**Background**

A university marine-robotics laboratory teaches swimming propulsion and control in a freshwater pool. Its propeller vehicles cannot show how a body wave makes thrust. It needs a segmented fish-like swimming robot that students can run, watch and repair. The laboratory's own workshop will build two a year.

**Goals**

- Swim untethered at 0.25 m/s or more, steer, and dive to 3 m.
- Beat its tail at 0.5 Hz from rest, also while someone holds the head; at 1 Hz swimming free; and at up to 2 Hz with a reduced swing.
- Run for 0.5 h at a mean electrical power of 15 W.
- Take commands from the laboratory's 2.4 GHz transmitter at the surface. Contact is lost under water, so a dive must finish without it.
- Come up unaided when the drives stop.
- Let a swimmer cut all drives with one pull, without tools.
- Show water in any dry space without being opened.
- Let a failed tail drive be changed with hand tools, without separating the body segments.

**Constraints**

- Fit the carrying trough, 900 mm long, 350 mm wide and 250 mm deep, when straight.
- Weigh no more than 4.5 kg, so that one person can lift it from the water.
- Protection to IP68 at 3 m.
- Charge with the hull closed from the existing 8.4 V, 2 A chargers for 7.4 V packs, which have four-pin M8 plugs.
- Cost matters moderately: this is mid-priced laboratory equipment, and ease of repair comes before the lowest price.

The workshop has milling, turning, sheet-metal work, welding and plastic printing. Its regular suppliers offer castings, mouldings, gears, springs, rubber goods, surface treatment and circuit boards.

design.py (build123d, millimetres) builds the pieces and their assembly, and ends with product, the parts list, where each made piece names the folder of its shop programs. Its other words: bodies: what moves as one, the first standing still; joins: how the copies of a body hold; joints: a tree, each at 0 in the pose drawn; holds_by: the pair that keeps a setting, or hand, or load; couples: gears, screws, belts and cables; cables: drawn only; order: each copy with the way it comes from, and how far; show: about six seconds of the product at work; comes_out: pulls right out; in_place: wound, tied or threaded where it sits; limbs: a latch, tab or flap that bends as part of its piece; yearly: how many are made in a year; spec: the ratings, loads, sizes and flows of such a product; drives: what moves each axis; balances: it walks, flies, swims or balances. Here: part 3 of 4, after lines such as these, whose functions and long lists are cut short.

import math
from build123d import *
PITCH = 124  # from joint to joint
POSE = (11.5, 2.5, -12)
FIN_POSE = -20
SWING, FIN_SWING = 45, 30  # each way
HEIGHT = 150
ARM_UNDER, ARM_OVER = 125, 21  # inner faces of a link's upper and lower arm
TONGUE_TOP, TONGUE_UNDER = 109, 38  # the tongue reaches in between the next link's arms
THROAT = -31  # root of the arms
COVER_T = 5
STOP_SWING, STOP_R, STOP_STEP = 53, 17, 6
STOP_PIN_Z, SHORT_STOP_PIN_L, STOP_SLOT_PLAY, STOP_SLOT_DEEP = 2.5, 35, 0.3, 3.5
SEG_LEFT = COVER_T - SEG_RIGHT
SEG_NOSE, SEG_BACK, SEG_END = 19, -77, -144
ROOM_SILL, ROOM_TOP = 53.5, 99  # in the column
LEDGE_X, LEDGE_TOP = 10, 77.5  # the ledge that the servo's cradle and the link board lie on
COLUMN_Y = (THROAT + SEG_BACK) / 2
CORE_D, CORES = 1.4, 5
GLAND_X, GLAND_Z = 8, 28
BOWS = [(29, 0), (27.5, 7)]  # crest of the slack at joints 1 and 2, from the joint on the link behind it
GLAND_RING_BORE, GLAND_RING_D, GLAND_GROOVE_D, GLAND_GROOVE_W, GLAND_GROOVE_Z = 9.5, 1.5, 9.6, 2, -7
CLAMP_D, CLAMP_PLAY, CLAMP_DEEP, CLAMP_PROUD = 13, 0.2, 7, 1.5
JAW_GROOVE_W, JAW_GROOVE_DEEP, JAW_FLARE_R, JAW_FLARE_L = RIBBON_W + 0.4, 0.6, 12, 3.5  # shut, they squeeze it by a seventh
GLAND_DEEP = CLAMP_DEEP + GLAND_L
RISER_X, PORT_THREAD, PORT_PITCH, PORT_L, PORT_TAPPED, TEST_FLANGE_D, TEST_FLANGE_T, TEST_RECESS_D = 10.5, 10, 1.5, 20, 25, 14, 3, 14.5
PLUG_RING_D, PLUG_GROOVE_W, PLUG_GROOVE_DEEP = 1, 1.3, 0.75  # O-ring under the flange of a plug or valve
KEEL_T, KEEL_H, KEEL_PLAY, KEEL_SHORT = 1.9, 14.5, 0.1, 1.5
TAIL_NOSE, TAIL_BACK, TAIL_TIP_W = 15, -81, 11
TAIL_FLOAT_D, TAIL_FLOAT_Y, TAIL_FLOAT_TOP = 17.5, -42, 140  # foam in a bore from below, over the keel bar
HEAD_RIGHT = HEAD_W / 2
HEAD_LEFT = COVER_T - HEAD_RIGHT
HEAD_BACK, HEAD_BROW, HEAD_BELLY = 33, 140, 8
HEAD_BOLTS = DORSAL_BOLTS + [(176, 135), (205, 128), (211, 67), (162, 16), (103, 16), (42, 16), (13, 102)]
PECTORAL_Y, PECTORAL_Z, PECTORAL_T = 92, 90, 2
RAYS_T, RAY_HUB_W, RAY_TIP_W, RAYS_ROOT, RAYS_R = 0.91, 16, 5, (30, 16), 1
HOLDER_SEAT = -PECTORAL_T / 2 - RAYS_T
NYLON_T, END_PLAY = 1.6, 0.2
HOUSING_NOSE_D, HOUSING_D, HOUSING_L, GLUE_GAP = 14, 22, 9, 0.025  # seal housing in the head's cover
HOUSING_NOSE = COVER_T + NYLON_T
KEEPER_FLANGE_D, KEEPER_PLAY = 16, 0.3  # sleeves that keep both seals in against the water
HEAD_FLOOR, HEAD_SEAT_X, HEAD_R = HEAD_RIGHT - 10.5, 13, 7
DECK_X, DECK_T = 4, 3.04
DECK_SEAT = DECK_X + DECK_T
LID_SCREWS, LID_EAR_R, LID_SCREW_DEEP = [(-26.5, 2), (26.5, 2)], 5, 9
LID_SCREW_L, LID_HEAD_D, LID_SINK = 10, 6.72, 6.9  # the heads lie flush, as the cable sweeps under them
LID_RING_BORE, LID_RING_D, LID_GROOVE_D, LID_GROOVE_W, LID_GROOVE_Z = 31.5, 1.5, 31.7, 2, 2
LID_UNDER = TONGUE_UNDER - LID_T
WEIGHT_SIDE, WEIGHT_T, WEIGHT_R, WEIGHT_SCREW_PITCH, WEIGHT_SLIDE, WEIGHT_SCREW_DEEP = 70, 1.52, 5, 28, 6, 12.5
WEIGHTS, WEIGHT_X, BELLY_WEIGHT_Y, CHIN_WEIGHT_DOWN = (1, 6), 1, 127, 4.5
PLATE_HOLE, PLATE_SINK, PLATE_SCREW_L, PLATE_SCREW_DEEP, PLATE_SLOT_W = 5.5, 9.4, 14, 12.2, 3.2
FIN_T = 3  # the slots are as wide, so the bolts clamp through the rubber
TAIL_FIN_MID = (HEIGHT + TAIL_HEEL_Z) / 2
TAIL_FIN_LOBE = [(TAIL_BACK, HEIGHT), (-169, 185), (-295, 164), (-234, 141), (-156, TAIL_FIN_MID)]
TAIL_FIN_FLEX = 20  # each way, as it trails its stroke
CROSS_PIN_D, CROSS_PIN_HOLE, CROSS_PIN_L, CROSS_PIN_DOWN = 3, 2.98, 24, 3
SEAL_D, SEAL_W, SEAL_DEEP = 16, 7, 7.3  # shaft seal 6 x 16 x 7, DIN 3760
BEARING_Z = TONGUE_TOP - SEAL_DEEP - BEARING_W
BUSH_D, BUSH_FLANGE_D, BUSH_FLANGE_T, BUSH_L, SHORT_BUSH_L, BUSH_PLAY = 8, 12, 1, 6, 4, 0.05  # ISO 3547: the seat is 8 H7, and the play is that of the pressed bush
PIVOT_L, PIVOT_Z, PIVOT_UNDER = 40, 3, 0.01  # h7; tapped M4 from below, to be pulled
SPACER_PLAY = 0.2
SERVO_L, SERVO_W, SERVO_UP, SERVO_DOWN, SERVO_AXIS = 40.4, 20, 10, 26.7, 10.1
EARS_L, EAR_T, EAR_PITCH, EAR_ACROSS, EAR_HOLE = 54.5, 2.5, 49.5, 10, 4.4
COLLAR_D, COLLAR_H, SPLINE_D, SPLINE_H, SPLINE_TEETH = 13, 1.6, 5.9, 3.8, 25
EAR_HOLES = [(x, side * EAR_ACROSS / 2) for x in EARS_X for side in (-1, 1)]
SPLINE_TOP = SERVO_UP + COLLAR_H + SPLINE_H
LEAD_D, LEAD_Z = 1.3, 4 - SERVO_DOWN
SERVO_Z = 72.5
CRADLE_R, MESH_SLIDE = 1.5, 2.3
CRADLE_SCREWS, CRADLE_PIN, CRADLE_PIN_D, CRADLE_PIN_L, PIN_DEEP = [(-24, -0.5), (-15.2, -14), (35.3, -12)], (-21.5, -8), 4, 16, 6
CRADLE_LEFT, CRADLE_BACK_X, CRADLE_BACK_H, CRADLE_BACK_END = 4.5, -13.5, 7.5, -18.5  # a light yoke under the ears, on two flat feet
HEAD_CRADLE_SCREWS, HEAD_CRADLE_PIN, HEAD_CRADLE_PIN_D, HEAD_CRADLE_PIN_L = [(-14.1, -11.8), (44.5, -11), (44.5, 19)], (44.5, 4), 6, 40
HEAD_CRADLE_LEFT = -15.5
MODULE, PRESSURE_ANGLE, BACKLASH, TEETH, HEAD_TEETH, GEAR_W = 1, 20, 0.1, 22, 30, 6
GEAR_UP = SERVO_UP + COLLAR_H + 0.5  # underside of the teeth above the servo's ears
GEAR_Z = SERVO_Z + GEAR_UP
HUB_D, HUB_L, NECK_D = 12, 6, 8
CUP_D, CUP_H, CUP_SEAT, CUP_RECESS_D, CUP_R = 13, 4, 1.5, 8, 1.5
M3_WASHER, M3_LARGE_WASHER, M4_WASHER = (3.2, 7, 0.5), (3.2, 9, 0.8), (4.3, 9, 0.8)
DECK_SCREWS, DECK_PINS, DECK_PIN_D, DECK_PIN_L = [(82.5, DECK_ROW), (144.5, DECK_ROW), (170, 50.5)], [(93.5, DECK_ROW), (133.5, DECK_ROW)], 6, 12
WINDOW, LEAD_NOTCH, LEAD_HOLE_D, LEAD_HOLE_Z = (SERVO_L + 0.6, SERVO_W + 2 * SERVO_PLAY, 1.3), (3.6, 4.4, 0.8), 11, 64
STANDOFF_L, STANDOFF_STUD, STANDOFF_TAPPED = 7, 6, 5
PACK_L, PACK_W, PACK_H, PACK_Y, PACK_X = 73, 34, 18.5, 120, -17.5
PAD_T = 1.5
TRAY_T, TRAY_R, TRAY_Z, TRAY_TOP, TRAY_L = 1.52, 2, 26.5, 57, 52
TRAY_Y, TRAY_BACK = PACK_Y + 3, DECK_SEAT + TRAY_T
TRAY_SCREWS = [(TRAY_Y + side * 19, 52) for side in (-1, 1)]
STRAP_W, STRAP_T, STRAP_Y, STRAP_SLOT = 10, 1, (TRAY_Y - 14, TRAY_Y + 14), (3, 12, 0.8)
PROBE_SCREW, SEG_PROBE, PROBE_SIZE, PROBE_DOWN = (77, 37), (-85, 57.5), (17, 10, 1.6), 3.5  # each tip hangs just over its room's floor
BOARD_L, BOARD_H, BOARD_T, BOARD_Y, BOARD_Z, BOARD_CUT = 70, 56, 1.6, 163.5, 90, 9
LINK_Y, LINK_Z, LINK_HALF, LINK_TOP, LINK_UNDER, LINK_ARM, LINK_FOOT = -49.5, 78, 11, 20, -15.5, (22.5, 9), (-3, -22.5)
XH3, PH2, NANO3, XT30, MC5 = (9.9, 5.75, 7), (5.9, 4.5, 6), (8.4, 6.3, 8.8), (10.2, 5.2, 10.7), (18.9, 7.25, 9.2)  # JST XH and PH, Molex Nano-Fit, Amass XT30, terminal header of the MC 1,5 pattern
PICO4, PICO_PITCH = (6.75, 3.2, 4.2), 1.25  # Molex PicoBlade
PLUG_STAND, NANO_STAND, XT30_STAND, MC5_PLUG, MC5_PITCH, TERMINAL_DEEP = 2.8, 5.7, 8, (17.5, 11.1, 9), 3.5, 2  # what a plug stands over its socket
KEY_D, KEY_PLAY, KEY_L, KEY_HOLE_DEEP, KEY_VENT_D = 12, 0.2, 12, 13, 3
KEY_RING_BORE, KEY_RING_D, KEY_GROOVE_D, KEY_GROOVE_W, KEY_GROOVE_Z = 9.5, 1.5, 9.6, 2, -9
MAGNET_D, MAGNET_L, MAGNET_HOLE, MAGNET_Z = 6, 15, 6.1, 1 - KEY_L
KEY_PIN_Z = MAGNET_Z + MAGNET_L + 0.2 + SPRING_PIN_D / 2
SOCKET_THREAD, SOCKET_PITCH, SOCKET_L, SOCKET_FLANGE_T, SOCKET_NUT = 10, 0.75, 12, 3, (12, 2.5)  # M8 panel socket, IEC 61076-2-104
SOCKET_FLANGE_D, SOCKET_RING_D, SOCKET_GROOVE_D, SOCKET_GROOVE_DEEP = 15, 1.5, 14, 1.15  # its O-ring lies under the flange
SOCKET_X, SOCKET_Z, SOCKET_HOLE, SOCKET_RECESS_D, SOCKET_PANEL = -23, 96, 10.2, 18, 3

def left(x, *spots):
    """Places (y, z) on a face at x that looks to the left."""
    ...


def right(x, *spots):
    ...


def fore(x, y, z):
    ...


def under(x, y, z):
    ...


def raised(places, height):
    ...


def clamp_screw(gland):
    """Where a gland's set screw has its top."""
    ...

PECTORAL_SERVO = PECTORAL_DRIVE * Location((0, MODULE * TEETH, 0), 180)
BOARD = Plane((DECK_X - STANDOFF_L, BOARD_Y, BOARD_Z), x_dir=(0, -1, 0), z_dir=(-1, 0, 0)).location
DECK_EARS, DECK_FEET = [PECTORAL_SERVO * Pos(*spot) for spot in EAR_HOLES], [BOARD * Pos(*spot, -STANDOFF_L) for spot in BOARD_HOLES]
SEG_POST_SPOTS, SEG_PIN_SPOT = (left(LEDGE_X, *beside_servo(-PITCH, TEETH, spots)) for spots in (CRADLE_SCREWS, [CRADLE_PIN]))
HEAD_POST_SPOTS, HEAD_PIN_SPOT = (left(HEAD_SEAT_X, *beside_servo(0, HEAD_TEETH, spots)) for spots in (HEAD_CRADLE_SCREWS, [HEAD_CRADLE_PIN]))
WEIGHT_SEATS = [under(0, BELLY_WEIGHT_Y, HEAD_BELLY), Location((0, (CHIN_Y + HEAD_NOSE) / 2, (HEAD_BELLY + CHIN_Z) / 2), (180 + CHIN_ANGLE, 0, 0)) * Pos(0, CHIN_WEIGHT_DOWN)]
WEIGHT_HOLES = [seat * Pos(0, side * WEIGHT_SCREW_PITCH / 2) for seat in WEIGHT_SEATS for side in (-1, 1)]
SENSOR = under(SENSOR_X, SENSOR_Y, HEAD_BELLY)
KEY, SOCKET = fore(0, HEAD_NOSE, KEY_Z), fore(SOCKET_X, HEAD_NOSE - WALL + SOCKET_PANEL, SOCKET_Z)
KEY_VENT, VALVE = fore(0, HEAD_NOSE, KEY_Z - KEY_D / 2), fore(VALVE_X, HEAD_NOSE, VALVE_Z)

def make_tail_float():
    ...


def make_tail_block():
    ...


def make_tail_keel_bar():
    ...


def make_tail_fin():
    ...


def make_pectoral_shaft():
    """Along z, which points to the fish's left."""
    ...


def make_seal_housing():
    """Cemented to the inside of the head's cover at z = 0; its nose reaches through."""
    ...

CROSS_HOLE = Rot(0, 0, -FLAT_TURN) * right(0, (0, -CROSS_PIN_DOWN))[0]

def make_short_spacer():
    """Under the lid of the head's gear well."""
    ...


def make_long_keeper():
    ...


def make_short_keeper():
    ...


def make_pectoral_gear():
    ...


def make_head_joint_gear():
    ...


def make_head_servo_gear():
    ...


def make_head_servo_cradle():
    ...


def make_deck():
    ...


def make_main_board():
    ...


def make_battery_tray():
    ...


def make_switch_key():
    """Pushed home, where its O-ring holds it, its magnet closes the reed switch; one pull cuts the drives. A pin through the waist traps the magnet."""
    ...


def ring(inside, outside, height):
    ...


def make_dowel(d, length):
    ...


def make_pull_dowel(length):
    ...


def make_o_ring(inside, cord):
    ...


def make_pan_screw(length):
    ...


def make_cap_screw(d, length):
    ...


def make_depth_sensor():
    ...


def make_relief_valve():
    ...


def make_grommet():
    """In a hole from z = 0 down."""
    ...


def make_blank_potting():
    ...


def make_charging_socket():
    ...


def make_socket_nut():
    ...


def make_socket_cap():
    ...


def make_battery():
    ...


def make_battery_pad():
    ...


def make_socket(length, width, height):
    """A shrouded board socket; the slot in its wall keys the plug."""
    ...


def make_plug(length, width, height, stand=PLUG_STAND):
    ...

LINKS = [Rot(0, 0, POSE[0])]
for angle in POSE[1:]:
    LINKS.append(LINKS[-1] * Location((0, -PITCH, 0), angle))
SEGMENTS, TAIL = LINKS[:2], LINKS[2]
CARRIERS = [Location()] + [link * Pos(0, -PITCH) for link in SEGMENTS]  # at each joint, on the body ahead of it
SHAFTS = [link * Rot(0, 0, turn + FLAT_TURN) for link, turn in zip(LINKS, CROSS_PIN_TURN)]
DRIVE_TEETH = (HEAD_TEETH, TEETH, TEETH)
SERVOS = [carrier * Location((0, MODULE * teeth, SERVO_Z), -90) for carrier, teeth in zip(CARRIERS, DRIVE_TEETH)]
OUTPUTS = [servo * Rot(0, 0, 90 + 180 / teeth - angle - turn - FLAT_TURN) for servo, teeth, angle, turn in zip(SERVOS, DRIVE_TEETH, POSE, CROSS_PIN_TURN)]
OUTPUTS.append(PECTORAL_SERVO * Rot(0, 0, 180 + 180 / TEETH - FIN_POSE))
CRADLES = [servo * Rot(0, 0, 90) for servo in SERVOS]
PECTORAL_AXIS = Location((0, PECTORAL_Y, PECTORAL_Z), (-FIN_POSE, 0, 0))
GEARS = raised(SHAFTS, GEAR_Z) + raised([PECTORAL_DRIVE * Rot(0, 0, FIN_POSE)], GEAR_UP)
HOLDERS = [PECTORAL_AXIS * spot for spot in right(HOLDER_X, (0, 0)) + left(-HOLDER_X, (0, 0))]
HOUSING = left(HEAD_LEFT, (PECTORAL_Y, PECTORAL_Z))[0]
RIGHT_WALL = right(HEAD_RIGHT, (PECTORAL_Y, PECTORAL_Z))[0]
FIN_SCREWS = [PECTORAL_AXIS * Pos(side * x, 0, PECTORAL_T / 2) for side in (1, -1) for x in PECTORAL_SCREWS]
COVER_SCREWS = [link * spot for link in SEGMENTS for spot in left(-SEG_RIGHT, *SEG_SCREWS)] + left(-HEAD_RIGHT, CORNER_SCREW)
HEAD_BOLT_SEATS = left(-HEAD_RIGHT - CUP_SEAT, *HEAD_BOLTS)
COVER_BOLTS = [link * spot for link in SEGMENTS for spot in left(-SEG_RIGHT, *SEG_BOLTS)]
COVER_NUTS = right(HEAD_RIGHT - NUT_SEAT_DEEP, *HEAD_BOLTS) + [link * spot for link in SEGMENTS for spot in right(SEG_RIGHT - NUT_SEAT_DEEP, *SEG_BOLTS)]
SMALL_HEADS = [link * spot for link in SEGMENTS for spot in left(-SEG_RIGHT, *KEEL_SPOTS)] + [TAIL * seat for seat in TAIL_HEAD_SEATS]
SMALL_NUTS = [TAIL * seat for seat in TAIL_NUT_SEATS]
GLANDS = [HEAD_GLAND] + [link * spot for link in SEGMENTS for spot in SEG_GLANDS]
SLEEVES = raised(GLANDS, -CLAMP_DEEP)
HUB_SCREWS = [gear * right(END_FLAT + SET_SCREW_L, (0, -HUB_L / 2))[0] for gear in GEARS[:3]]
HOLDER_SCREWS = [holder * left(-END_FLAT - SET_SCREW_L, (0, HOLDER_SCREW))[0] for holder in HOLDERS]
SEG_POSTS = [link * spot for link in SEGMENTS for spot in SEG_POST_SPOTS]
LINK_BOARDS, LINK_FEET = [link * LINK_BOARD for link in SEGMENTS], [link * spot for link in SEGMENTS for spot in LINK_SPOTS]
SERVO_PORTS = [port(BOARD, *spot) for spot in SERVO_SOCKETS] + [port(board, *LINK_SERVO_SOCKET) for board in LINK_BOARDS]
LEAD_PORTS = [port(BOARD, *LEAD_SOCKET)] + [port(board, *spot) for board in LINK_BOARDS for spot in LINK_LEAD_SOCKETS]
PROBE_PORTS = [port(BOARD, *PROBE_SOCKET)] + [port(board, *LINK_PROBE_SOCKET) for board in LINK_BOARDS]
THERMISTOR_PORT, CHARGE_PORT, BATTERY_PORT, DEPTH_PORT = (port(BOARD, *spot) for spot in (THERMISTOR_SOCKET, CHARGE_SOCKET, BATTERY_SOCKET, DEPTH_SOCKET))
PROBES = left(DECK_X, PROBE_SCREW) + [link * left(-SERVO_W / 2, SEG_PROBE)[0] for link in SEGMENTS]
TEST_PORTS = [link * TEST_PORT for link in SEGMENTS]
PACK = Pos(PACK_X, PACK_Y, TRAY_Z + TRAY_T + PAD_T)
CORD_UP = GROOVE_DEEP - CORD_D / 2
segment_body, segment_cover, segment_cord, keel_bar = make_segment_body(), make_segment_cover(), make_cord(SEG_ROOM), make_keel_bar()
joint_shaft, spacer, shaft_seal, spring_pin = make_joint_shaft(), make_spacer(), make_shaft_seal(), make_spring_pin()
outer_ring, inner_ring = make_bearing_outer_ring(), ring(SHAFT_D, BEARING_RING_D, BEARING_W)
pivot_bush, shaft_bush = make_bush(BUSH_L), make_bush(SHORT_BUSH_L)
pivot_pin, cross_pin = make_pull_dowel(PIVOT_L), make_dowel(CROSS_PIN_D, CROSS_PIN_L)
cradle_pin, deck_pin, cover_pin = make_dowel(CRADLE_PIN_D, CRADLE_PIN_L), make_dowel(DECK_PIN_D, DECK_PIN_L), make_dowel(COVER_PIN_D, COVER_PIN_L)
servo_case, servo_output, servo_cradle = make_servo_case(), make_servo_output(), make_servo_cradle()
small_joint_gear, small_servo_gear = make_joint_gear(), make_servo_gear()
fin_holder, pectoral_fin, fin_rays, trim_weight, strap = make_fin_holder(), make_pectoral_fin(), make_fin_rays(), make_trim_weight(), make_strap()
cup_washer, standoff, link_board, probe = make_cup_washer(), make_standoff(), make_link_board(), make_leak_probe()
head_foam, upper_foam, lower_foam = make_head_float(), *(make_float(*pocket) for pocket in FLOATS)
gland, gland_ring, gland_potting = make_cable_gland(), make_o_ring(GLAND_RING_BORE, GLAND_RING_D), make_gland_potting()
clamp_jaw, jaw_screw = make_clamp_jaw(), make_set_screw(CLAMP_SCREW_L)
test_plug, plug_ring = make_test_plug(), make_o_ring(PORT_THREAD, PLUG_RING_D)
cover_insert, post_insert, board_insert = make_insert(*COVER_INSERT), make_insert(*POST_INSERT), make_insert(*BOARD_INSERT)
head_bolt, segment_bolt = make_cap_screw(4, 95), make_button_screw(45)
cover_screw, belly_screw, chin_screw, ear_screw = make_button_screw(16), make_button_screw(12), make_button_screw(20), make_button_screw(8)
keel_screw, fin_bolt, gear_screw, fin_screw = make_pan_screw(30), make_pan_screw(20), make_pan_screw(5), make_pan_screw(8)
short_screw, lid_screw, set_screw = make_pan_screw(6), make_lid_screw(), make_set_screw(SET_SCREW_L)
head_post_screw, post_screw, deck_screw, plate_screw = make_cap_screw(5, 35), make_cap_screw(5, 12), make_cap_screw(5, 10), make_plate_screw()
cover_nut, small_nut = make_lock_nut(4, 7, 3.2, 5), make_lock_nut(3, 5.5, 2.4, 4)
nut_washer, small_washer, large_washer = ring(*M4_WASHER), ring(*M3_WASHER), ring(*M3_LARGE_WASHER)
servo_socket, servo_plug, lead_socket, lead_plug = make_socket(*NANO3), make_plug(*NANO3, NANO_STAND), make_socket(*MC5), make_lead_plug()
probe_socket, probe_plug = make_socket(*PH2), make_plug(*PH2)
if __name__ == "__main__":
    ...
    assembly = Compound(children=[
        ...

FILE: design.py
        Pos(0, 0, TONGUE_UNDER + LID_GROOVE_Z + LID_GROOVE_W / 2) * make_o_ring(LID_RING_BORE, LID_RING_D),  # Lid ring-1
        *[under(x, y, LID_UNDER + (LID_SINK - LID_HEAD_D) / 2) * lid_screw for x, y in LID_SCREWS],  # Lid screw
        *[link * segment_body for link in SEGMENTS],  # Segment body
        *[link * segment_cover for link in SEGMENTS],  # Segment cover
        *[link * upper_foam for link in SEGMENTS],  # Upper foam
        *[link * lower_foam for link in SEGMENTS],  # Lower foam
        *[link * Plane.YZ.offset(SEG_LEFT + CORD_UP).location * segment_cord for link in SEGMENTS],  # Segment cord
        *[link * keel_bar for link in SEGMENTS],  # Keel bar
        TAIL * make_tail_block(),  # Tail block-1
        TAIL * under(0, TAIL_FLOAT_Y, KEEL_H) * make_tail_float(),  # Tail foam-1
        TAIL * make_tail_keel_bar(),  # Tail keel bar-1
        TAIL * make_tail_fin(),  # Tail fin-1
        *[place * joint_shaft for place in raised(SHAFTS, HEIGHT)],  # Joint shaft
        *[place * Pos(0, 0, HEIGHT) * CROSS_HOLE * Pos(0, 0, -CROSS_PIN_L / 2) * cross_pin for place in SHAFTS],  # Cross pin
        *[place * shaft_seal for place in raised(CARRIERS, TONGUE_TOP - SEAL_DEEP) + [RIGHT_WALL * Pos(0, 0, HEAD_FLOOR - HEAD_RIGHT + SEAL_DEEP - SEAL_W), HOUSING * Pos(0, 0, SEAL_DEEP - HOUSING_L - SEAL_W)]],  # Shaft seal
        *[place * outer_ring for place in raised(CARRIERS, BEARING_Z)],  # Bearing outer ring
        *[place * inner_ring for place in raised(LINKS, BEARING_Z)],  # Bearing inner ring
        *[carrier * under(0, 0, z) * pivot_bush for carrier, z in zip(CARRIERS, (LID_UNDER, TONGUE_UNDER, TONGUE_UNDER))],  # Pivot bush
        *[place * pivot_pin for place in raised(LINKS, PIVOT_Z)],  # Pivot pin
        LINKS[0] * Pos(0, -STOP_R, STOP_PIN_Z) * make_pull_dowel(SHORT_STOP_PIN_L),  # Short stop pin-1
        *[link * Pos(0, -STOP_R, STOP_PIN_Z) * pivot_pin for link in LINKS[1:]],  # Stop pin
        *[place * spacer for place in raised(LINKS, TONGUE_TOP + SPACER_PLAY) + raised(LINKS[1:], ARM_OVER)],  # Spacer
        LINKS[0] * Pos(0, 0, ARM_OVER) * make_short_spacer(),  # Short spacer-1
        GEARS[0] * make_head_joint_gear(),  # Head joint gear-1
        *[place * small_joint_gear for place in GEARS[1:3]],  # Joint gear
        GEARS[3] * make_pectoral_gear(),  # Pectoral gear-1
        GEARS[3] * fore(0, 0, -HUB_L / 2) * spring_pin,  # Spring pin-1
        SERVOS[0] * servo_case,  # Head servo case-1
        OUTPUTS[0] * servo_output,  # Head servo output-1
        SERVOS[1] * servo_case,  # Middle servo case-1
        OUTPUTS[1] * servo_output,  # Middle servo output-1
        *[place * servo_case for place in (SERVOS[2], PECTORAL_SERVO)],  # Servo case
        *[place * servo_output for place in OUTPUTS[2:]],  # Servo output
        OUTPUTS[0] * Pos(0, 0, GEAR_UP) * make_head_servo_gear(),  # Head servo gear-1
        *[place * small_servo_gear for place in raised(OUTPUTS[1:], GEAR_UP)],  # Servo gear
        *[place * large_washer for place in raised(OUTPUTS, SPLINE_TOP)],  # Gear washer
        *[place * gear_screw for place in raised(OUTPUTS, SPLINE_TOP + M3_LARGE_WASHER[2])],  # Gear screw
        CRADLES[0] * make_head_servo_cradle(),  # Head servo cradle-1
        *[place * servo_cradle for place in CRADLES[1:]],  # Servo cradle
        HEAD_PIN_SPOT[0] * Pos(0, 0, -PIN_DEEP) * make_dowel(HEAD_CRADLE_PIN_D, HEAD_CRADLE_PIN_L),  # Head cradle pin-1
        *[link * SEG_PIN_SPOT[0] * Pos(0, 0, -PIN_DEEP) * cradle_pin for link in SEGMENTS],  # Cradle pin
        *[place * head_post_screw for place in raised(HEAD_POST_SPOTS, HEAD_SEAT_X - HEAD_CRADLE_LEFT)],  # Head post screw
        *[place * post_screw for place in raised(SEG_POSTS, LEDGE_X - CRADLE_LEFT)],  # Post screw
        *[place * post_insert for place in SEG_POSTS + HEAD_POST_SPOTS + left(DECK_SEAT, *DECK_SCREWS)],  # Post insert
        *[servo * Pos(x, y, EAR_T) * ear_screw for servo in SERVOS + [PECTORAL_SERVO] for x, y in EAR_HOLES],  # Ear screw
        Location() * make_deck(),  # Deck-1
        left(DECK_X, (PECTORAL_Y + MODULE * TEETH, LEAD_HOLE_Z))[0] * make_grommet(),  # Grommet-1
        *[place * deck_pin for place in left(DECK_SEAT + PIN_DEEP, *DECK_PINS)],  # Deck pin
        *[place * deck_screw for place in left(DECK_X, *DECK_SCREWS)],  # Deck screw
        PECTORAL_AXIS * left(0, (0, 0))[0] * make_pectoral_shaft(),  # Pectoral shaft-1
        HOUSING * make_seal_housing(),  # Seal housing-1
        left(HEAD_FLOOR - KEEPER_PLAY, (PECTORAL_Y, PECTORAL_Z))[0] * make_long_keeper(),  # Long keeper-1
        right(HEAD_LEFT + HOUSING_L + KEEPER_PLAY, (PECTORAL_Y, PECTORAL_Z))[0] * make_short_keeper(),  # Short keeper-1
        *[place * shaft_bush for place in (RIGHT_WALL, HOUSING * Pos(0, 0, HOUSING_NOSE))],  # Shaft bush
        RIGHT_WALL * Pos(0, 0, BUSH_FLANGE_T + END_PLAY) * ring(6.4, 12, NYLON_T),  # Thrust washer-1
        *[place * fin_holder for place in HOLDERS],  # Fin holder
        *[place * set_screw for place in HOLDER_SCREWS + HUB_SCREWS],  # Set screw
        *[PECTORAL_AXIS * Rot(0, turn, 0) * pectoral_fin for turn in (0, 180)],  # Pectoral fin
        *[PECTORAL_AXIS * Pos(0, 0, HOLDER_SEAT + RAYS_T / 2) * Rot(0, turn, 0) * fin_rays for turn in (0, 180)],  # Fin rays
        *[place * small_washer for place in FIN_SCREWS],  # Small washer
        *[place * fin_screw for place in raised(FIN_SCREWS, M3_WASHER[2])],  # Fin screw
        *[place * short_screw for place in right(TRAY_BACK, *TRAY_SCREWS) + raised(PROBES[:1], PROBE_SIZE[2])],  # Small screw
        *[place * standoff for place in DECK_FEET],  # Standoff
        BOARD * make_main_board(),  # Main board-1
        *[place * link_board for place in LINK_BOARDS],  # Link board
        *[place * board_insert for place in LINK_FEET],  # Board insert
        *[place * short_screw for place in raised(raised(DECK_FEET, STANDOFF_L) + LINK_FEET, BOARD_T)],  # Board screw
        *[place * servo_socket for place in SERVO_PORTS],  # Servo socket
        *[place * servo_plug for place in SERVO_PORTS],  # Servo plug
        *[place * lead_socket for place in LEAD_PORTS],  # Lead socket
        *[place * lead_plug for place in LEAD_PORTS[:-1]],  # Lead plug
        *[place * probe_socket for place in PROBE_PORTS],  # Probe socket
        *[place * probe_plug for place in PROBE_PORTS],  # Probe plug
        THERMISTOR_PORT * probe_socket,  # Thermistor socket-1
        THERMISTOR_PORT * probe_plug,  # Thermistor plug-1
        CHARGE_PORT * make_socket(*XH3),  # Charge lead socket-1
        CHARGE_PORT * make_plug(*XH3),  # Charge lead plug-1
        BATTERY_PORT * make_socket(*XT30),  # Battery socket-1
        BATTERY_PORT * make_plug(*XT30, XT30_STAND),  # Battery plug-1
        DEPTH_PORT * make_socket(*PICO4),  # Depth socket-1
        DEPTH_PORT * make_plug(*PICO4),  # Depth plug-1
        Location() * make_battery_tray(),  # Battery tray-1
        PACK * make_battery_pad(),  # Battery pad-1
        PACK * make_battery(),  # Battery-1
        *[PACK * Pos(0, y - PACK_Y) * strap for y in STRAP_Y],  # Battery strap
        *[place * probe for place in PROBES],  # Leak probe
        *[seat * Pos(WEIGHT_X, 0, k * WEIGHT_T) * trim_weight for seat, count in zip(WEIGHT_SEATS, WEIGHTS) for k in range(count)],  # Trim weight
        *[place * belly_screw for place in raised(WEIGHT_HOLES[:2], WEIGHTS[0] * WEIGHT_T)],  # Belly screw
        *[place * chin_screw for place in raised(WEIGHT_HOLES[2:], WEIGHTS[1] * WEIGHT_T)],  # Chin screw
        KEY * make_switch_key(),  # Switch key-1
        KEY * Pos(0, 0, MAGNET_Z) * make_dowel(MAGNET_D, MAGNET_L),  # Key magnet-1
        KEY * fore(0, 0, KEY_PIN_Z) * spring_pin,  # Spring pin-2
        KEY * Pos(0, 0, KEY_GROOVE_Z + KEY_GROOVE_W / 2) * make_o_ring(KEY_RING_BORE, KEY_RING_D),  # Key ring-1
        VALVE * make_relief_valve(),  # Relief valve-1
        SENSOR * make_depth_sensor(),  # Depth sensor-1
        *[place * test_plug for place in TEST_PORTS],  # Test plug
        *[place * plug_ring for place in raised(TEST_PORTS + [VALVE, SENSOR], PLUG_GROOVE_DEEP / 2)],  # Plug ring
        SOCKET * make_charging_socket(),  # Charging socket-1
        SOCKET * Pos(0, 0, SOCKET_GROOVE_DEEP / 2) * make_o_ring(SOCKET_THREAD, SOCKET_RING_D),  # Socket ring-1
        SOCKET * Pos(0, 0, -SOCKET_PANEL) * make_socket_nut(),  # Socket nut-1
        SOCKET * Pos(0, 0, SOCKET_FLANGE_T) * make_socket_cap(),  # Socket cap-1
        *[place * gland for place in SLEEVES],  # Cable gland
        *[place * gland_ring for place in raised(SLEEVES, GLAND_GROOVE_Z + GLAND_GROOVE_W / 2)],  # Gland ring
        *[place * gland_potting for place in SLEEVES[:-1]],  # Gland potting
        SLEEVES[-1] * make_blank_potting(),  # Blank potting-1
        *[place * Location((-CLAMP_PLAY / 2, 0, 0), turn) * clamp_jaw for place in GLANDS for turn in (180, 0)],  # Clamp jaw
        *[clamp_screw(place) * jaw_screw for place in GLANDS],  # Clamp screw
        *[place * cup_washer for place in left(-HEAD_RIGHT, *HEAD_BOLTS) + COVER_BOLTS + COVER_SCREWS],  # Cup washer
        *[place * head_bolt for place in HEAD_BOLT_SEATS[:-1]],  # Head bolt
        HEAD_BOLT_SEATS[-1] * make_cap_screw(4, 90),  # Cheek bolt-1
        *[place * segment_bolt for place in raised(COVER_BOLTS, CUP_SEAT)],  # Segment bolt
        *[place * cover_screw for place in raised(COVER_SCREWS, CUP_SEAT)],  # Cover screw
        *[place * cover_insert for place in raised(COVER_SCREWS, -COVER_T)],  # Cover insert
        *[place * nut_washer for place in COVER_NUTS],  # Nut washer

        *[place * cover_nut for place in raised(COVER_NUTS, M4_WASHER[2])],  # Cover nut
        *[place * large_washer for place in SMALL_HEADS + SMALL_NUTS],  # Dark washer
        *[place * keel_screw for place in raised(SMALL_HEADS[:5], M3_LARGE_WASHER[2])],  # Keel screw
        SMALL_HEADS[5] * Pos(0, 0, M3_LARGE_WASHER[2]) * make_pan_screw(25),  # Tail heel bolt-1
        *[place * fin_bolt for place in raised(SMALL_HEADS[6:], M3_LARGE_WASHER[2])],  # Fin bolt
        *[place * small_nut for place in raised(SMALL_NUTS, M3_LARGE_WASHER[2])],  # Small nut
    ])


def at(place, x=0, y=0, z=0):
    return [round(v, 3) for v in (place * Pos(x, y, z)).position]


def way(place, x=0, y=0, z=0):
    return [round(v, 5) for v in (place * Pos(x, y, z)).position - place.position]


def some(piece, first, last=None):
    return [f"{piece}-{k}" for k in range(first, (last or first) + 1)]


def put(copies, place, direction, travel):
    return {"put": copies, "from": way(place, *direction), "travel": travel}


def made(folder, material, finish):
    return {"folder": folder, "material": material, "finish": finish}


def unit(name, material, finish, grams, **more):
    return {"bought": name, "material": material, "finish": finish, "grams": grams, **more}


def standard(name, finish="stainless steel"):
    return {"bought": name, "material": "stainless steel 316", "finish": finish}


def thread(male, d, pitch, start, end):
    return {"male": male, "d": d, "pitch": pitch, "from": [0, 0, start], "to": [0, 0, end]}


HEAD = Location()
BODIES = ["head", "segment 1", "segment 2", "tail"]
JOINTS = ["joint 1", "joint 2", "joint 3", "pectoral pitch"]
JOINT_GEARS = ["Head joint gear-1"] + some("Joint gear", 1, 2) + ["Pectoral gear-1"]
SERVO_GEARS = ["Head servo gear-1"] + some("Servo gear", 1, 3)
SERVO_CASES = ["Head servo case-1", "Middle servo case-1"] + some("Servo case", 1, 2)
SERVO_OUTPUTS = ["Head servo output-1", "Middle servo output-1"] + some("Servo output", 1, 2)
STOP_PINS = ["Short stop pin-1"] + some("Stop pin", 1, 2)
POTTINGS = some("Gland potting", 1, 4) + ["Blank potting-1"]
LOWER_SPACERS = ["Short spacer-1"] + some("Spacer", 4, 5)
LEFT, RIGHT, FORE, AFT, ABOVE, BELOW = (-1, 0, 0), (1, 0, 0), (0, 1, 0), (0, -1, 0), (0, 0, 1), (0, 0, -1)
GREY, DARK, BLACK = "#c6c6c8 plastic", "blackened steel", "#16171b rubber"
SERVO = "hobby servo standard 60 g, digital, high voltage 6 to 8.4 V, 180 deg, 2 N m and 3 A at 7.4 V, with stall and heat cut-out"
STRONG_SERVO = "hobby servo standard {} g, digital, brushless, steel gears, high voltage 6 to 8.4 V, 180 deg, {} N m and {} A at 7.4 V, with stall and heat cut-out"
HEAD_SERVO, MIDDLE_SERVO = STRONG_SERVO.format(80, 6, 6), STRONG_SERVO.format(70, 4.5, 4.5)
SPLINE_THREADS = [thread(False, 3, 0.5, SPLINE_TOP, SPLINE_TOP - SPLINE_H - 1)]
LARGE_WASHER = "large washer ISO7093 M3, 9 x 0.8, stainless"
PULL_DOWEL = "pull dowel 6 h7 x {} with internal thread M4, stainless"
POTTING = "two-part polyurethane potting resin for cables under water, 80 Shore A"
CHARGING_SOCKET = "circular connector M8 A, 4 pins, panel, front mount, IP68, 30 V, 3 A"
PORT_THREADS = [thread(True, PORT_THREAD, PORT_PITCH, 0, -PORT_L)]
RATED_TORQUE, PEAK_TORQUE, JOINT_SPEED = (1.9, 1.4, 0.6, 0.6), (5.7, 4.2, 1.9, 1.9), 375  # each servo is rated for a third of its stall torque; its gear pair passes 95%

# Gait: the swing of joints 1 to 3 each way, and the lag from each to the next
STROKE, LAG = (15, 22, 30), 60
START_HZ, CRUISE_HZ, TOP_HZ = 0.5, 1, 2  # above the cruising beat the controller cuts the swing by the square of the beat


def turned_by(k):
    """What link k carries at its front joint."""
    return (
        [f"{piece}-{k + 1}" for piece in ("Joint shaft", "Cross pin", "Bearing inner ring", "Pivot pin", "Spacer")]
        + [f"Set screw-{k + 3}", LOWER_SPACERS[k], JOINT_GEARS[k], STOP_PINS[k]]
    )


def share(piece, k, each, before=0):
    """Segment k's copies of a piece."""
    return some(piece, before + each * k + 1, before + each * (k + 1))


def link_sockets(k):
    return [f"Servo socket-{k + 3}", f"Probe socket-{k + 2}"] + share("Lead socket", k, 2, 1)


def plugs(sockets):
    return [socket.replace("socket", "plug") for socket in sockets if socket != f"Lead socket-{len(LEAD_PORTS)}"]


def inserts(k):
    return share("Cover insert", k, 3) + share("Post insert", k, 3) + share("Board insert", k, 2)


def cup_washers(k):
    return share("Cup washer", k, 3, 9) + share("Cup washer", k, 3, 15)


def cover_screws(k):
    return share("Segment bolt", k, 3) + share("Cover screw", k, 3) + share("Keel screw", k, 2)


def segment_copies(k):
    return (
        [f"{piece}-{k + 1}" for piece in ("Segment body", "Segment cover", "Segment cord", "Keel bar", "Upper foam", "Lower foam", "Servo cradle", "Cradle pin", "Link board", "Test plug", "Plug ring")]
        + [f"{piece}-{k + 2}" for piece in ("Shaft seal", "Bearing outer ring", "Pivot bush", "Leak probe")] + [SERVO_CASES[k + 1]]
        + [copy for piece in GLAND_PIECES for copy in share(piece, k, 2, 1)] + POTTINGS[2 * k + 1:2 * k + 3] + share("Clamp jaw", k, 4, 2)
        + turned_by(k) + inserts(k) + link_sockets(k) + plugs(link_sockets(k)) + share("Board screw", k, 2, 4) + share("Post screw", k, 3) + share("Ear screw", k, 4, 4)
        + cover_screws(k) + cup_washers(k) + share("Dark washer", k, 2) + share("Nut washer", k, 3, 9) + share("Cover nut", k, 3, 9)
    )


GLAND_PIECES = ("Cable gland", "Gland ring", "Clamp screw")
BOARD_SOCKETS = some("Servo socket", 1, 2) + ["Lead socket-1", "Probe socket-1", "Thermistor socket-1", "Charge lead socket-1", "Battery socket-1", "Depth socket-1"]
HEAD_INSERTS = ["Cover insert-7"] + some("Post insert", 7, 12)
HEAD_PINS = some("Cover pin", 1, 2) + some("Deck pin", 1, 2)
TAIL_BOLT_COPIES = ["Keel screw-5", "Tail heel bolt-1"] + some("Fin bolt", 1, 2)


def bearing_steps(k):
    return [put([f"Bearing outer ring-{k + 1}", f"Bearing inner ring-{k + 1}"], HEAD, ABOVE, 60), put([f"Shaft seal-{k + 1}"], HEAD, ABOVE, 60)]


def gland_steps(k):
    """Potted on the bench, a gland comes in from the right side of the built joint and is pushed home; the jaws follow it."""
    n, gland, (left_jaw, right_jaw) = k + 1, GLANDS[k], share("Clamp jaw", k, 2)
    return [
        {"group": f"gland {n}", "steps": [{"put": [f"Cable gland-{n}"]}, {"put": [POTTINGS[k]], "in_place": "poured"}, put([f"Gland ring-{n}"], gland, BELOW, 6)]},
        {"group": f"clamp {n}", "steps": [{"put": [left_jaw]}, put([right_jaw], gland, RIGHT, 5)]},
        *[{"put": [f"@{group} {n}"], "path": [way(gland, z=deep + CLAMP_PROUD + 1), way(gland, 50)]} for group, deep in (("gland", GLAND_DEEP), ("clamp", CLAMP_DEEP))],
        put([f"Clamp screw-{n}"], gland, RIGHT, 35),
    ]


def output_steps(k):
    return [put([copy], OUTPUTS[k], ABOVE, 20) for copy in (SERVO_GEARS[k], f"Gear washer-{k + 1}", f"Gear screw-{k + 1}")]


def joint_steps(k, link):
    """Link k slides over the tongue ahead of it; shaft and pins go in, then the servo slides into mesh in its cradle, and the dowel fixes it there."""
    n, carrier = k + 1, CARRIERS[k]
    holder, pin, screws = (f"Servo cradle-{k}", f"Cradle pin-{k}", share("Post screw", k - 1, 3)) if k else ("Head servo cradle-1", "Head cradle pin-1", some("Head post screw", 1, 3))
    return [
        put([link], LINKS[k], AFT, 70),
        put([f"Spacer-{n}", LOWER_SPACERS[k]], LINKS[k], (-0.98, -0.2, 0), 60),
        {"group": f"shaft {n}", "steps": [{"put": [f"Joint shaft-{n}"]}, put([f"Cross pin-{n}"], SHAFTS[k] * CROSS_HOLE, ABOVE, 25)]},
        put([f"@shaft {n}"], HEAD, ABOVE, 80),
        {"put": [f"Set screw-{k + 3}"], "path": [way(HUB_SCREWS[k], z=6 if k else 20), way(carrier, -50)]},
        put([f"Pivot pin-{n}", STOP_PINS[k]], HEAD, BELOW, 50),
        put([f"Keel bar-{n}" if k < 2 else "Tail keel bar-1"], HEAD, BELOW, 20),
        {"group": f"servo {n}", "steps": [
            {"put": [SERVO_CASES[k], SERVO_OUTPUTS[k]]},
            put([holder], carrier, LEFT, 30),
            put(share("Ear screw", k, 4), HEAD, ABOVE, 35),
            *output_steps(k)]},
        {"put": [f"@servo {n}"], "path": [way(carrier, 0, MESH_SLIDE), way(carrier, -70)]},
        put([pin], carrier, LEFT, 60), put(screws, carrier, LEFT, 60),
    ]


def segment_steps(k):
    return [
        {"group": f"segment {k + 1}", "steps": [
            {"put": [f"Segment body-{k + 1}"]}, {"put": [f"Upper foam-{k + 1}", f"Lower foam-{k + 1}"], "in_place": "poured"},
            put(inserts(k), SEGMENTS[k], LEFT, 40), *bearing_steps(k + 1), put([f"Pivot bush-{k + 2}"], HEAD, BELOW, 50),
            {"put": [JOINT_GEARS[k + 1]], "path": [[0, 0, -4], way(SEGMENTS[k], -40, 0, -4)]}]},
        *joint_steps(k, f"@segment {k + 1}"),
    ]


def cover_steps(k):
    link = SEGMENTS[k]
    return [
        {"group": f"link board {k + 1}", "steps": [{"put": [f"Link board-{k + 1}"]}, put(link_sockets(k), link, LEFT, 15)]},
        put([f"@link board {k + 1}"], link, LEFT, 40), put(share("Board screw", k, 2, 4), link, LEFT, 40),
        put(plugs(link_sockets(k)) + [f"Leak probe-{k + 2}"], link, LEFT, 30),
        put([f"Plug ring-{k + 1}"], HEAD, BELOW, 10), put([f"Test plug-{k + 1}"], HEAD, BELOW, 15),
        put([f"Segment cord-{k + 1}"], link, LEFT, 30),
        put([f"Segment cover-{k + 1}"], link, LEFT, 40),
        put(cup_washers(k) + share("Dark washer", k, 2), link, LEFT, 20), put(cover_screws(k), link, LEFT, 50),
        put(share("Nut washer", k, 3, 9), link, RIGHT, 20), put(share("Cover nut", k, 3, 9), link, RIGHT, 20),
    ]


def run(k, *points):
    """Points of a lead on body k: a place, a heading and, if not from left to right, how its cores lie side by side, in core diameters."""
    link = ([HEAD] + SEGMENTS)[k]
    return [(BODIES[k], Vector(at(link, *spot)), way(link, *heading), Vector(way(link, *(side[0] if side else RIGHT)))) for spot, heading, *side in points]


def into(k, place, height, spread):
    """Round into the back of a plug and on to its contacts, which lie so many core diameters apart."""
    return [(BODIES[k], Vector(at(place, z=z)), way(place, z=-1), Vector(way(place, spread))) for z in (height, height - TERMINAL_DEEP)]


def servo_exit(k):
    """From the servo in body k round its rear corner, and forward under its cradle."""
    y, z = (MODULE * DRIVE_TEETH[k] - SERVO_AXIS - (PITCH if k else 0)), SERVO_Z + LEAD_Z
    return run(k, ((0, y, z), AFT), ((-6.3, y - 5.3, z + 2.2), (-1, 0, 0.2), (0, -0.45, 0.9)), ((-12.6, y + 0.5, z + 3), FORE, ABOVE))


def across(k):
    """The ribbon from gland to gland over the joint ahead of body k. Some of its bow is left at the end stop."""
    back, flare = SEG_BACK if k > 1 else HEAD_BACK, JAW_FLARE_L - CLAMP_PROUD
    ends = [(GLAND_X, y, GLAND_Z) for y in (THROAT - GLAND_DEEP, THROAT - flare, back + flare, back + GLAND_DEEP)]
    points = [(end, FORE, ABOVE) for end in (*ends[:2], (*BOWS[k - 1], GLAND_Z), *ends[2:])]
    rear, mouth, apex, onward, front = run(k, *points[:3]) + run(k - 1, *points[3:])
    return [rear, mouth, between(mouth, apex), apex, between(onward, apex), onward, front]


def between(first, second):
    """Where two arcs meet that join two points of a lead."""
    (body, a, from_way, side), (_, b, to_way, _) = first, second
    mean, chord = (Vector(from_way) + Vector(to_way)).normalized(), (b - a).normalized()
    spot = (a + b) / 2 + (Vector(from_way) - Vector(to_way)) * (b - a).dot(mean) / 8
    return body, spot, [round(v, 3) for v in chord * 2 * chord.dot(mean) - mean], side


def back_along(points):
    return [(body, spot, [-v for v in heading], side) for body, spot, heading, side in points[::-1]]


def up_riser(k, rear):
    """The cores, parted behind a gland, up to its plug on the link board of body k."""
    y, heading, x = (SEG_BACK + GLAND_DEEP, FORE, RISER_X + 1.3) if rear else (THROAT - GLAND_DEEP, AFT, RISER_X - 1.3)
    side, spread, plug = (0, -1, 0), (0, -LEAD_SPREAD, 0), LEAD_PORTS[2 * k - 1 + rear]
    return run(
        k, ((GLAND_X, y, GLAND_Z), heading, ABOVE), ((x, COLUMN_Y, GLAND_Z + 7), ABOVE, (0, -0.7, 0)), ((x, COLUMN_Y, ROOM_SILL - 1), ABOVE, side),
        ((2, COLUMN_Y + 1, ROOM_SILL + 5 + rear), LEFT, side), ((-7, LINK_Y - 1, ROOM_SILL + 4), LEFT, (0, -2, 0)),
        ((-14.3, LINK_Y, plug.position.Z - 4.5), ABOVE, spread), ((-13, LINK_Y, plug.position.Z - 1.3), (1, 0, 1), spread)) + into(k, plug, LEAD_BACK, LEAD_SPREAD)


def to_board(place, x, height, spread, lift=0):
    y, z = place.position.Y, place.position.Z
    side = way(place, 1)
    return run(0, ((x, 78, 56 + lift), (0, 1, 0.5)), ((x, 110, 68 + lift), (0, 1, 0.5)), ((x - 2, y - 9, z), FORE, side)) + into(0, place, height, spread)


def lead(colours, *parts, d=LEAD_D):
    """One cable for each core of a lead."""
    return [
        {"d": d, "finish": f"{colour} plastic", "through": [
            [body, [round(v, 2) for v in spot + side * d * (core - (len(colours) - 1) / 2)], heading] for part in parts for body, spot, heading, side in part]}
        for core, colour in enumerate(colours)]


SERVO_CORES, CABLE_CORES, PROBE_CORES = ("brown", "red", "orange"), ("red", "black", "white", "yellow", "orange"), ("white", "grey")
SENSOR_CORES = ("red", "green", "white", "black")
SERVO_BACK, PROBE_BACK, LEAD_BACK, LEAD_SPREAD = NANO3[2] + NANO_STAND, PH2[2] + PLUG_STAND, MC5[2] + MC5_PLUG[2], MC5_PITCH / CORE_D
PACK_TOP, PACK_FRONT = TRAY_Z + TRAY_T + PAD_T + PACK_H, PACK_Y + PACK_L / 2 - 4
PECTORAL_LEAD = at(PECTORAL_SERVO, SERVO_AXIS, 0, LEAD_Z)

product = {
    "name": "Robot fish",
    "yearly": 2,
    "pieces": {
        # Grey polypropylene is lighter than water, which leaves the weight to the ballast under the head.
        "Head body": made("head_body", "PP", GREY),
        "Head cover": made("head_cover", "acrylic", "clear"),
        "Top plate": made("top_plate", "aluminium 5052-H32", "#c4c2c4 anodised aluminium"),
        "Well lid": made("well_lid", "acetal (POM)", GREY),
        "Segment body": made("segment_body", "PP", GREY),
        "Segment cover": made("segment_cover", "acrylic", "clear"),
        "Tail block": made("tail_block", "PP", GREY),
        "Keel bar": made("keel_bar", "aluminium 5052-H32", "anodised aluminium"),
        "Tail keel bar": made("tail_keel_bar", "aluminium 5052-H32", "anodised aluminium"),
        "Cup washer": made("cup_washer", "acetal (POM)", "white plastic"),
        "Dorsal fin": made("dorsal_fin", "rubber EPDM", BLACK),
        "Tail fin": made("tail_fin", "rubber EPDM", BLACK),
        "Pectoral fin": made("pectoral_fin", "rubber EPDM", BLACK),
        "Fin rays": made("fin_rays", "stainless spring steel 301", "stainless steel"),
        "Fin holder": made("fin_holder", "aluminium 6061-T6", "#1b1c20 anodised aluminium"),
        "Pectoral shaft": made("pectoral_shaft", "stainless steel 316", "stainless steel"),
        "Seal housing": made("seal_housing", "acrylic", "white plastic"),
        "Joint shaft": made("joint_shaft", "stainless steel 420", "stainless steel"),
        "Spacer": made("spacer", "acetal (POM)", GREY),
        "Short spacer": made("short_spacer", "acetal (POM)", GREY),
        "Long keeper": made("long_keeper", "acetal (POM)", "white plastic"),
        "Short keeper": made("short_keeper", "acetal (POM)", "white plastic"),
        "Joint gear": made("joint_gear", "aluminium 7075-T6", "anodised aluminium"),
        "Head joint gear": made("head_joint_gear", "aluminium 7075-T6", "anodised aluminium"),
        "Pectoral gear": made("pectoral_gear", "aluminium 7075-T6", "anodised aluminium"),
        "Servo gear": made("servo_gear", "steel C45", "zinc steel"),
        "Head servo gear": made("head_servo_gear", "steel C45", "zinc steel"),
        "Servo cradle": made("servo_cradle", "aluminium 6061-T6", "aluminium"),
        "Head servo cradle": made("head_servo_cradle", "aluminium 6061-T6", "aluminium"),
        "Deck": made("deck", "aluminium 5052-H32", "aluminium"),
        "Link board": made("link_board", "FR4", "green"),
        "Main board": made("main_board", "FR4", "green"),
        "Battery tray": made("battery_tray", "aluminium 5052-H32", "aluminium"),
        "Trim weight": made("trim_weight", "stainless steel 316", "stainless steel"),
        "Cable gland": made("cable_gland", "aluminium 6061-T6", "anodised aluminium"),
        "Clamp jaw": made("clamp_jaw", "resin", GREY),
        "Switch key": made("switch_key", "acetal (POM)", "white plastic"),
        "Head servo case": unit(HEAD_SERVO, "aluminium 6061-T6", "#1b1c20 anodised aluminium", 78.9),
        "Head servo output": unit(HEAD_SERVO, "alloy steel 42CrMo4", "nickel", 1.1, threads=SPLINE_THREADS),
        "Middle servo case": unit(MIDDLE_SERVO, "aluminium 6061-T6", "#1b1c20 anodised aluminium", 68.9),
        "Middle servo output": unit(MIDDLE_SERVO, "alloy steel 42CrMo4", "nickel", 1.1, threads=SPLINE_THREADS),
        "Servo case": unit(SERVO, "pa6, glass-filled", "black plastic", 58.8),
        "Servo output": unit(SERVO, "brass", "brass", 1.2, threads=SPLINE_THREADS),
        "Shaft seal": unit("rotary shaft seal 6 x 16 x 7, type A, nbr, stainless spring, packed with silicone grease", "rubber NBR", "black rubber", 2.7),
        "Bearing outer ring": standard("BEARING 686"),
        "Bearing inner ring": standard("BEARING 686"),
        "Pivot bush": unit("flanged plain bush 6 x 8 x 6, flange 12, plastic", "acetal (POM)", "white plastic", 0.28),
        "Shaft bush": unit("flanged plain bush 6 x 8 x 4, flange 12, plastic", "acetal (POM)", "white plastic", 0.22),
        "Thrust washer": {"bought": "NYLON M6", "finish": "black plastic"},
        "Pivot pin": unit(PULL_DOWEL.format(PIVOT_L), "stainless steel 316", "stainless steel", 8),
        "Stop pin": unit(PULL_DOWEL.format(PIVOT_L), "stainless steel 316", "stainless steel", 8),
        "Short stop pin": unit(PULL_DOWEL.format(SHORT_STOP_PIN_L), "stainless steel 316", "stainless steel", 6.9),
        "Cradle pin": standard("ISO2338 4x16"),
        "Head cradle pin": standard("ISO2338 6x40"),
        "Deck pin": standard("ISO2338 6x12"),
        "Cover pin": standard("ISO2338 4x12"),
        "Cross pin": unit("hardened dowel pin 3 m6 x 24, ISO 8734, stainless C1, passivated", "stainless steel 420", "stainless steel", 1.3),
        "Spring pin": unit("slotted spring pin ISO 8752 2 x 12, stainless", "stainless spring steel 301", "stainless steel", 0.18, flexible=True),
        "Head cord": unit("O-ring cord 2 mm, silicone, 40 Shore A, spliced to 564", "silicone", "clear", 2),
        "Segment cord": unit("O-ring cord 2 mm, silicone, 40 Shore A, spliced to 299", "silicone", "clear", 1.1),
        "Lid ring": {"bought": "ORING 31.5x1.5", "material": "rubber NBR"},
        **{f"{name} foam": unit("two-part polyurethane resin for closed-cell buoyancy foam, 60 kg/m3, tinted", "polyurethane resin, foamed", "#c6c6c8 foam", grams)
           for name, grams in (("Head", 0.7), ("Upper", 2.3), ("Lower", 0.8), ("Tail", 1.8))},
        "Gland ring": {"bought": "ORING 9.5x1.5", "material": "rubber NBR"},
        "Gland potting": unit(POTTING, "polyurethane resin", "black plastic", 0.5),
        "Blank potting": unit(POTTING, "polyurethane resin", "black plastic", 0.6),
        "Depth sensor": unit("depth sensor MS5837-02BA in a penetrator M10 x 20, 0 to 10 m of water, I2C, 3.3 V, 4 leads", "aluminium 6061-T6", "#1b1c20 anodised aluminium", 6, threads=PORT_THREADS),
        "Test plug": unit("screw plug M10 x 20 with O-ring groove, turned to order in clear polycarbonate, polished, bored 6 x 16 from its tip", "polycarbonate", "clear", 1.7, threads=PORT_THREADS),
        "Relief valve": unit("pressure relief valve M10 x 20, opens outward at 0.1 bar, core unscrews for a vacuum test", "aluminium 6061-T6", "#1b1c20 anodised aluminium", 6.5, threads=PORT_THREADS),
        "Grommet": unit("open grommet for an 11 hole in 3 sheet, bore 8", "rubber EPDM", "black rubber", 0.6),
        "Plug ring": {"bought": "ORING 10x1", "material": "rubber NBR"},
        "Key ring": {"bought": "ORING 9.5x1.5", "material": "rubber NBR"},
        "Socket ring": {"bought": "ORING 10x1.5", "material": "rubber NBR"},
        "Battery": unit("lithium polymer battery pack 2S 7.4 V 2200 mAh 20C, with 20 A balancing protection board and thermistor", "foil pouch, lithium polymer", "#28508c plastic", 125),
        "Battery pad": unit("self-adhesive foam battery pad 73 x 34 x 1.5", "foam", "black foam", 0.3),
        "Battery strap": unit("hook-and-loop strap 10 x 150", "fabric", "black fabric", 1),
        "Leak probe": unit("leak probe, comb on a small board, 2 leads", "FR4", "red plastic", 1),
        "Key magnet": {"bought": "MAGNET 6x15"},
        "Charging socket": unit(CHARGING_SOCKET, "brass, nickel plated", "nickel", 6.3,
                                threads=[thread(True, SOCKET_THREAD, SOCKET_PITCH, 0, -SOCKET_L), thread(False, 8, 1, SOCKET_FLANGE_T, -4)]),
        "Socket nut": unit(CHARGING_SOCKET, "brass, nickel plated", "nickel", 1, threads=[thread(False, SOCKET_THREAD, SOCKET_PITCH, 0, -SOCKET_NUT[1])]),
        "Socket cap": unit("sealing cap for M8 socket, IP68", "PA6", "black plastic", 0.6, threads=[thread(True, 8, 1, 0, -5)]),
        "Servo socket": unit("Molex Nano-Fit board header 105309 with latch, 3 pins, 8 A", "PA6", "white plastic", 0.4),
        "Servo plug": unit("Molex Nano-Fit housing 105307 with contacts, 3 pins, 8 A", "PA6", "white plastic", 0.4),
        "Lead socket": unit("TE Buchanan board header 284514-5, 5 pins at 3.5, 11 A", "PA6", "green plastic", 1.3),
        "Lead plug": unit("TE Buchanan plug with screw terminals 284506-5, 5 pins at 3.5, 11 A", "PA6", "green plastic", 3.5),
        **{f"{name} socket": unit("JST PH board header B2B-PH-K, 2 A", "PA6", "white plastic", 0.2) for name in ("Probe", "Thermistor")},
        **{f"{name} plug": unit("JST PH housing PHR-2 with contacts, 2 A", "PA6", "white plastic", 0.1) for name in ("Probe", "Thermistor")},
        "Charge lead socket": unit("JST XH board header B3B-XH-A, 3 A", "PA6", "white plastic", 0.4),
        "Charge lead plug": unit("JST XH housing XHP-3 with contacts, 3 A", "PA6", "white plastic", 0.3),
        "Battery socket": unit("Amass board header XT30UPB-M, 15 A steady, 30 A peak", "PA6", "yellow plastic", 0.8),
        "Battery plug": unit("Amass plug XT30U-F, 15 A steady, 30 A peak", "PA6", "yellow plastic", 1),
        "Depth socket": unit("Molex PicoBlade board header 53047-0410, 4 pins, 1 A", "PA6", "white plastic", 0.1),
        "Depth plug": unit("Molex PicoBlade housing 51021-0400 with contacts, 4 pins, 1 A", "PA6", "white plastic", 0.1),
        "Standoff": unit("male-female hexagon standoff M3 x 7 + 6, 5.5 across flats, brass", "brass", "brass", 1.55,
                         threads=[thread(True, 3, 0.5, -0.75, -STANDOFF_STUD), thread(False, 3, 0.5, STANDOFF_L, STANDOFF_L - STANDOFF_TAPPED)]),
        # Screws that go into metal are set with thread locker; the nuts on the bolts lock themselves.
        "Plate screw": unit("countersunk cross-recess screw ISO 7046 M5 x 14, black stainless", "stainless steel 316", DARK, 2.4, threads=[thread(True, 5, 0.8, -2.2, -PLATE_SCREW_L)]),
        "Head bolt": standard("ISO4762 M4x95", DARK),
        "Cheek bolt": standard("ISO4762 M4x90", DARK),  # shorter, as the right pectoral fin sweeps past its end
        "Segment bolt": standard("ISO7380 M4x45", DARK),
        "Cover screw": standard("ISO7380 M4x16", DARK),
        "Ear screw": standard("ISO7380 M4x8"),
        "Head post screw": standard("ISO4762 M5x35"),
        "Post screw": standard("ISO4762 M5x12"),
        "Deck screw": standard("ISO4762 M5x10"),
        "Post insert": {"bought": "INSERT M5x6.7"},
        "Cover insert": {"bought": "INSERT M4x8.1"},
        "Board insert": {"bought": "INSERT M3x5.7"},
        "Set screw": standard("ISO4026 M3x4"),
        "Clamp screw": standard("ISO4026 M3x8"),
        "Keel screw": standard("ISO7045 M3x30", DARK),
        "Tail heel bolt": standard("ISO7045 M3x25", DARK),
        "Fin bolt": standard("ISO7045 M3x20", DARK),
        "Belly screw": standard("ISO7380 M4x12", DARK),
        "Chin screw": standard("ISO7380 M4x20", DARK),
        "Lid screw": standard("ISO10642 M3x10"),
        "Small screw": standard("ISO7045 M3x6"),
        "Fin screw": standard("ISO7045 M3x8"),
        "Board screw": standard("ISO7045 M3x6"),
        "Gear screw": standard("ISO7045 M3x5"),
        "Cover nut": standard("ISO10511 M4"),
        "Small nut": standard("ISO10511 M3", DARK),
        "Nut washer": standard("ISO7089 M4"),
        "Small washer": standard("ISO7089 M3"),
        "Gear washer": unit(LARGE_WASHER, "stainless steel 316", "stainless steel", 0.35),
        "Dark washer": unit(LARGE_WASHER + ", black", "stainless steel 316", DARK, 0.35),
    },
    "bodies": {
        "head": ["Head body-1"],
        "segment 1": segment_copies(0),
        "segment 2": segment_copies(1),
        "tail": ["Tail block-1", "Tail foam-1", "Tail keel bar-1", "Tail fin-1"] + turned_by(2) + TAIL_BOLT_COPIES + some("Small nut", 1, 3) + some("Dark washer", 5, 11),
        "pectoral fins": ["Pectoral shaft-1", "Thrust washer-1", "Long keeper-1", "Short keeper-1", "Spring pin-1", JOINT_GEARS[3]]
        + some("Set screw", 1, 2) + some("Fin holder", 1, 2) + some("Fin rays", 1, 2) + some("Pectoral fin", 1, 2) + some("Small washer", 1, 4) + some("Fin screw", 1, 4),
        "key": ["Switch key-1", "Key magnet-1", "Key ring-1", "Spring pin-2"],
        **{f"output {k + 1}": [SERVO_OUTPUTS[k], SERVO_GEARS[k], f"Gear washer-{k + 1}", f"Gear screw-{k + 1}"] for k in range(4)},
    },
    "joins": [
        # Each seal, bearing, bush, pivot pin and stop pin is also trapped: by a spacer, keeper, fin holder or keel bar.
        *[[f"{piece}-{k + 1}", hull, "press"] for k, hull in enumerate(["Head body-1"] + some("Segment body", 1, 2)) for piece in ("Shaft seal", "Bearing outer ring")],
        *[[f"Pivot bush-{k + 1}", seat, "press"] for k, seat in enumerate(["Well lid-1"] + some("Segment body", 1, 2))],
        *[[pin, link, "press"] for k, link in enumerate(some("Segment body", 1, 2) + ["Tail block-1"]) for pin in (f"Pivot pin-{k + 1}", STOP_PINS[k])],
        *[[pin, "Head body-1", "press"] for pin in HEAD_PINS + ["Head cradle pin-1"]], *[[f"Cradle pin-{k}", f"Segment body-{k}", "press"] for k in (1, 2)],
        *[[f"Cross pin-{k}", f"Joint shaft-{k}", "press"] for k in (1, 2, 3)],
        ["Spring pin-1", JOINT_GEARS[3], "press"], ["Spring pin-2", "Switch key-1", "press"],
        *[[potting, f"Cable gland-{k + 1}", "glue"] for k, potting in enumerate(POTTINGS)],
        ["Shaft seal-4", "Head body-1", "press"], ["Shaft bush-1", "Head body-1", "press"],
        ["Shaft seal-5", "Seal housing-1", "press"], ["Shaft bush-2", "Seal housing-1", "press"], ["Seal housing-1", "Head cover-1", "glue"],
        # The inserts are knurled, and melted in
        *[[insert, "Head body-1", "press"] for insert in HEAD_INSERTS], *[[insert, f"Segment body-{k + 1}", "press"] for k in (0, 1) for insert in inserts(k)],
        *[[socket, "Main board-1", "solder"] for socket in BOARD_SOCKETS], *[[socket, f"Link board-{k + 1}", "solder"] for k in (0, 1) for socket in link_sockets(k)],
        *[[plug, plug.replace("plug", "socket"), "press"] for plug in plugs(BOARD_SOCKETS + link_sockets(0) + link_sockets(1))],  # plugged in, held by contacts and latches
        *[[f"Leak probe-{k}", SERVO_CASES[k - 1], "glue"] for k in (2, 3)],  # by double-sided tape, which peels off
        *[[f"Battery strap-{k}", copy, "tie"] for k in (1, 2) for copy in ("Battery-1", "Battery tray-1")],  # closed by hook and loop
        ["Battery pad-1", "Battery tray-1", "glue"],
    ],
    "joints": [
        *[{"name": JOINTS[k], "type": "hinge", "on": BODIES[k], "moves": BODIES[k + 1], "at": at(LINKS[k], z=GEAR_Z), "axis": [0, 0, 1], "range": [-SWING - POSE[k], SWING - POSE[k]]} for k in range(3)],
        {"name": JOINTS[3], "type": "hinge", "on": "head", "moves": "pectoral fins", "at": at(PECTORAL_AXIS), "axis": list(LEFT), "range": [-FIN_SWING - FIN_POSE, FIN_SWING - FIN_POSE]},
        *[{"name": f"servo {k + 1}", "type": "hinge", "on": BODIES[k % 3], "moves": f"output {k + 1}", "at": at(OUTPUTS[k], z=GEAR_UP), "axis": way(OUTPUTS[k], z=1)} for k in range(4)],
        {"name": "switch key", "type": "slide", "on": "head", "moves": "key", "at": at(KEY), "axis": list(FORE), "range": [0, KEY_L], "comes_out": True, "holds_by": ["Key ring-1", "Head body-1"]},
    ],
    "limbs": [{"name": "tail fin", "of": "Tail fin-1", "box": [[-FIN_T, TAIL_FIN_LOBE[2][0] - 1, 0], [FIN_T, TAIL_BACK - 1, 2 * TAIL_FIN_MID]],
               "at": [0, TAIL_BACK - 1, TAIL_FIN_MID], "axis": [0, 0, 1], "range": [-TAIL_FIN_FLEX, TAIL_FIN_FLEX]}],
    "couples": [{"follows": f"servo {k + 1}", "drive": JOINTS[k], "ratio": -1, "between": [SERVO_GEARS[k], JOINT_GEARS[k]]} for k in range(4)],
    "drives": [{"joint": JOINTS[k], "by": [SERVO_CASES[k], SERVO_OUTPUTS[k]], "rated": RATED_TORQUE[k], "peak": PEAK_TORQUE[k], "speed": JOINT_SPEED, "brake": False} for k in range(4)],
    "balances": True,  # it floats, and dives under way on its pectoral fins
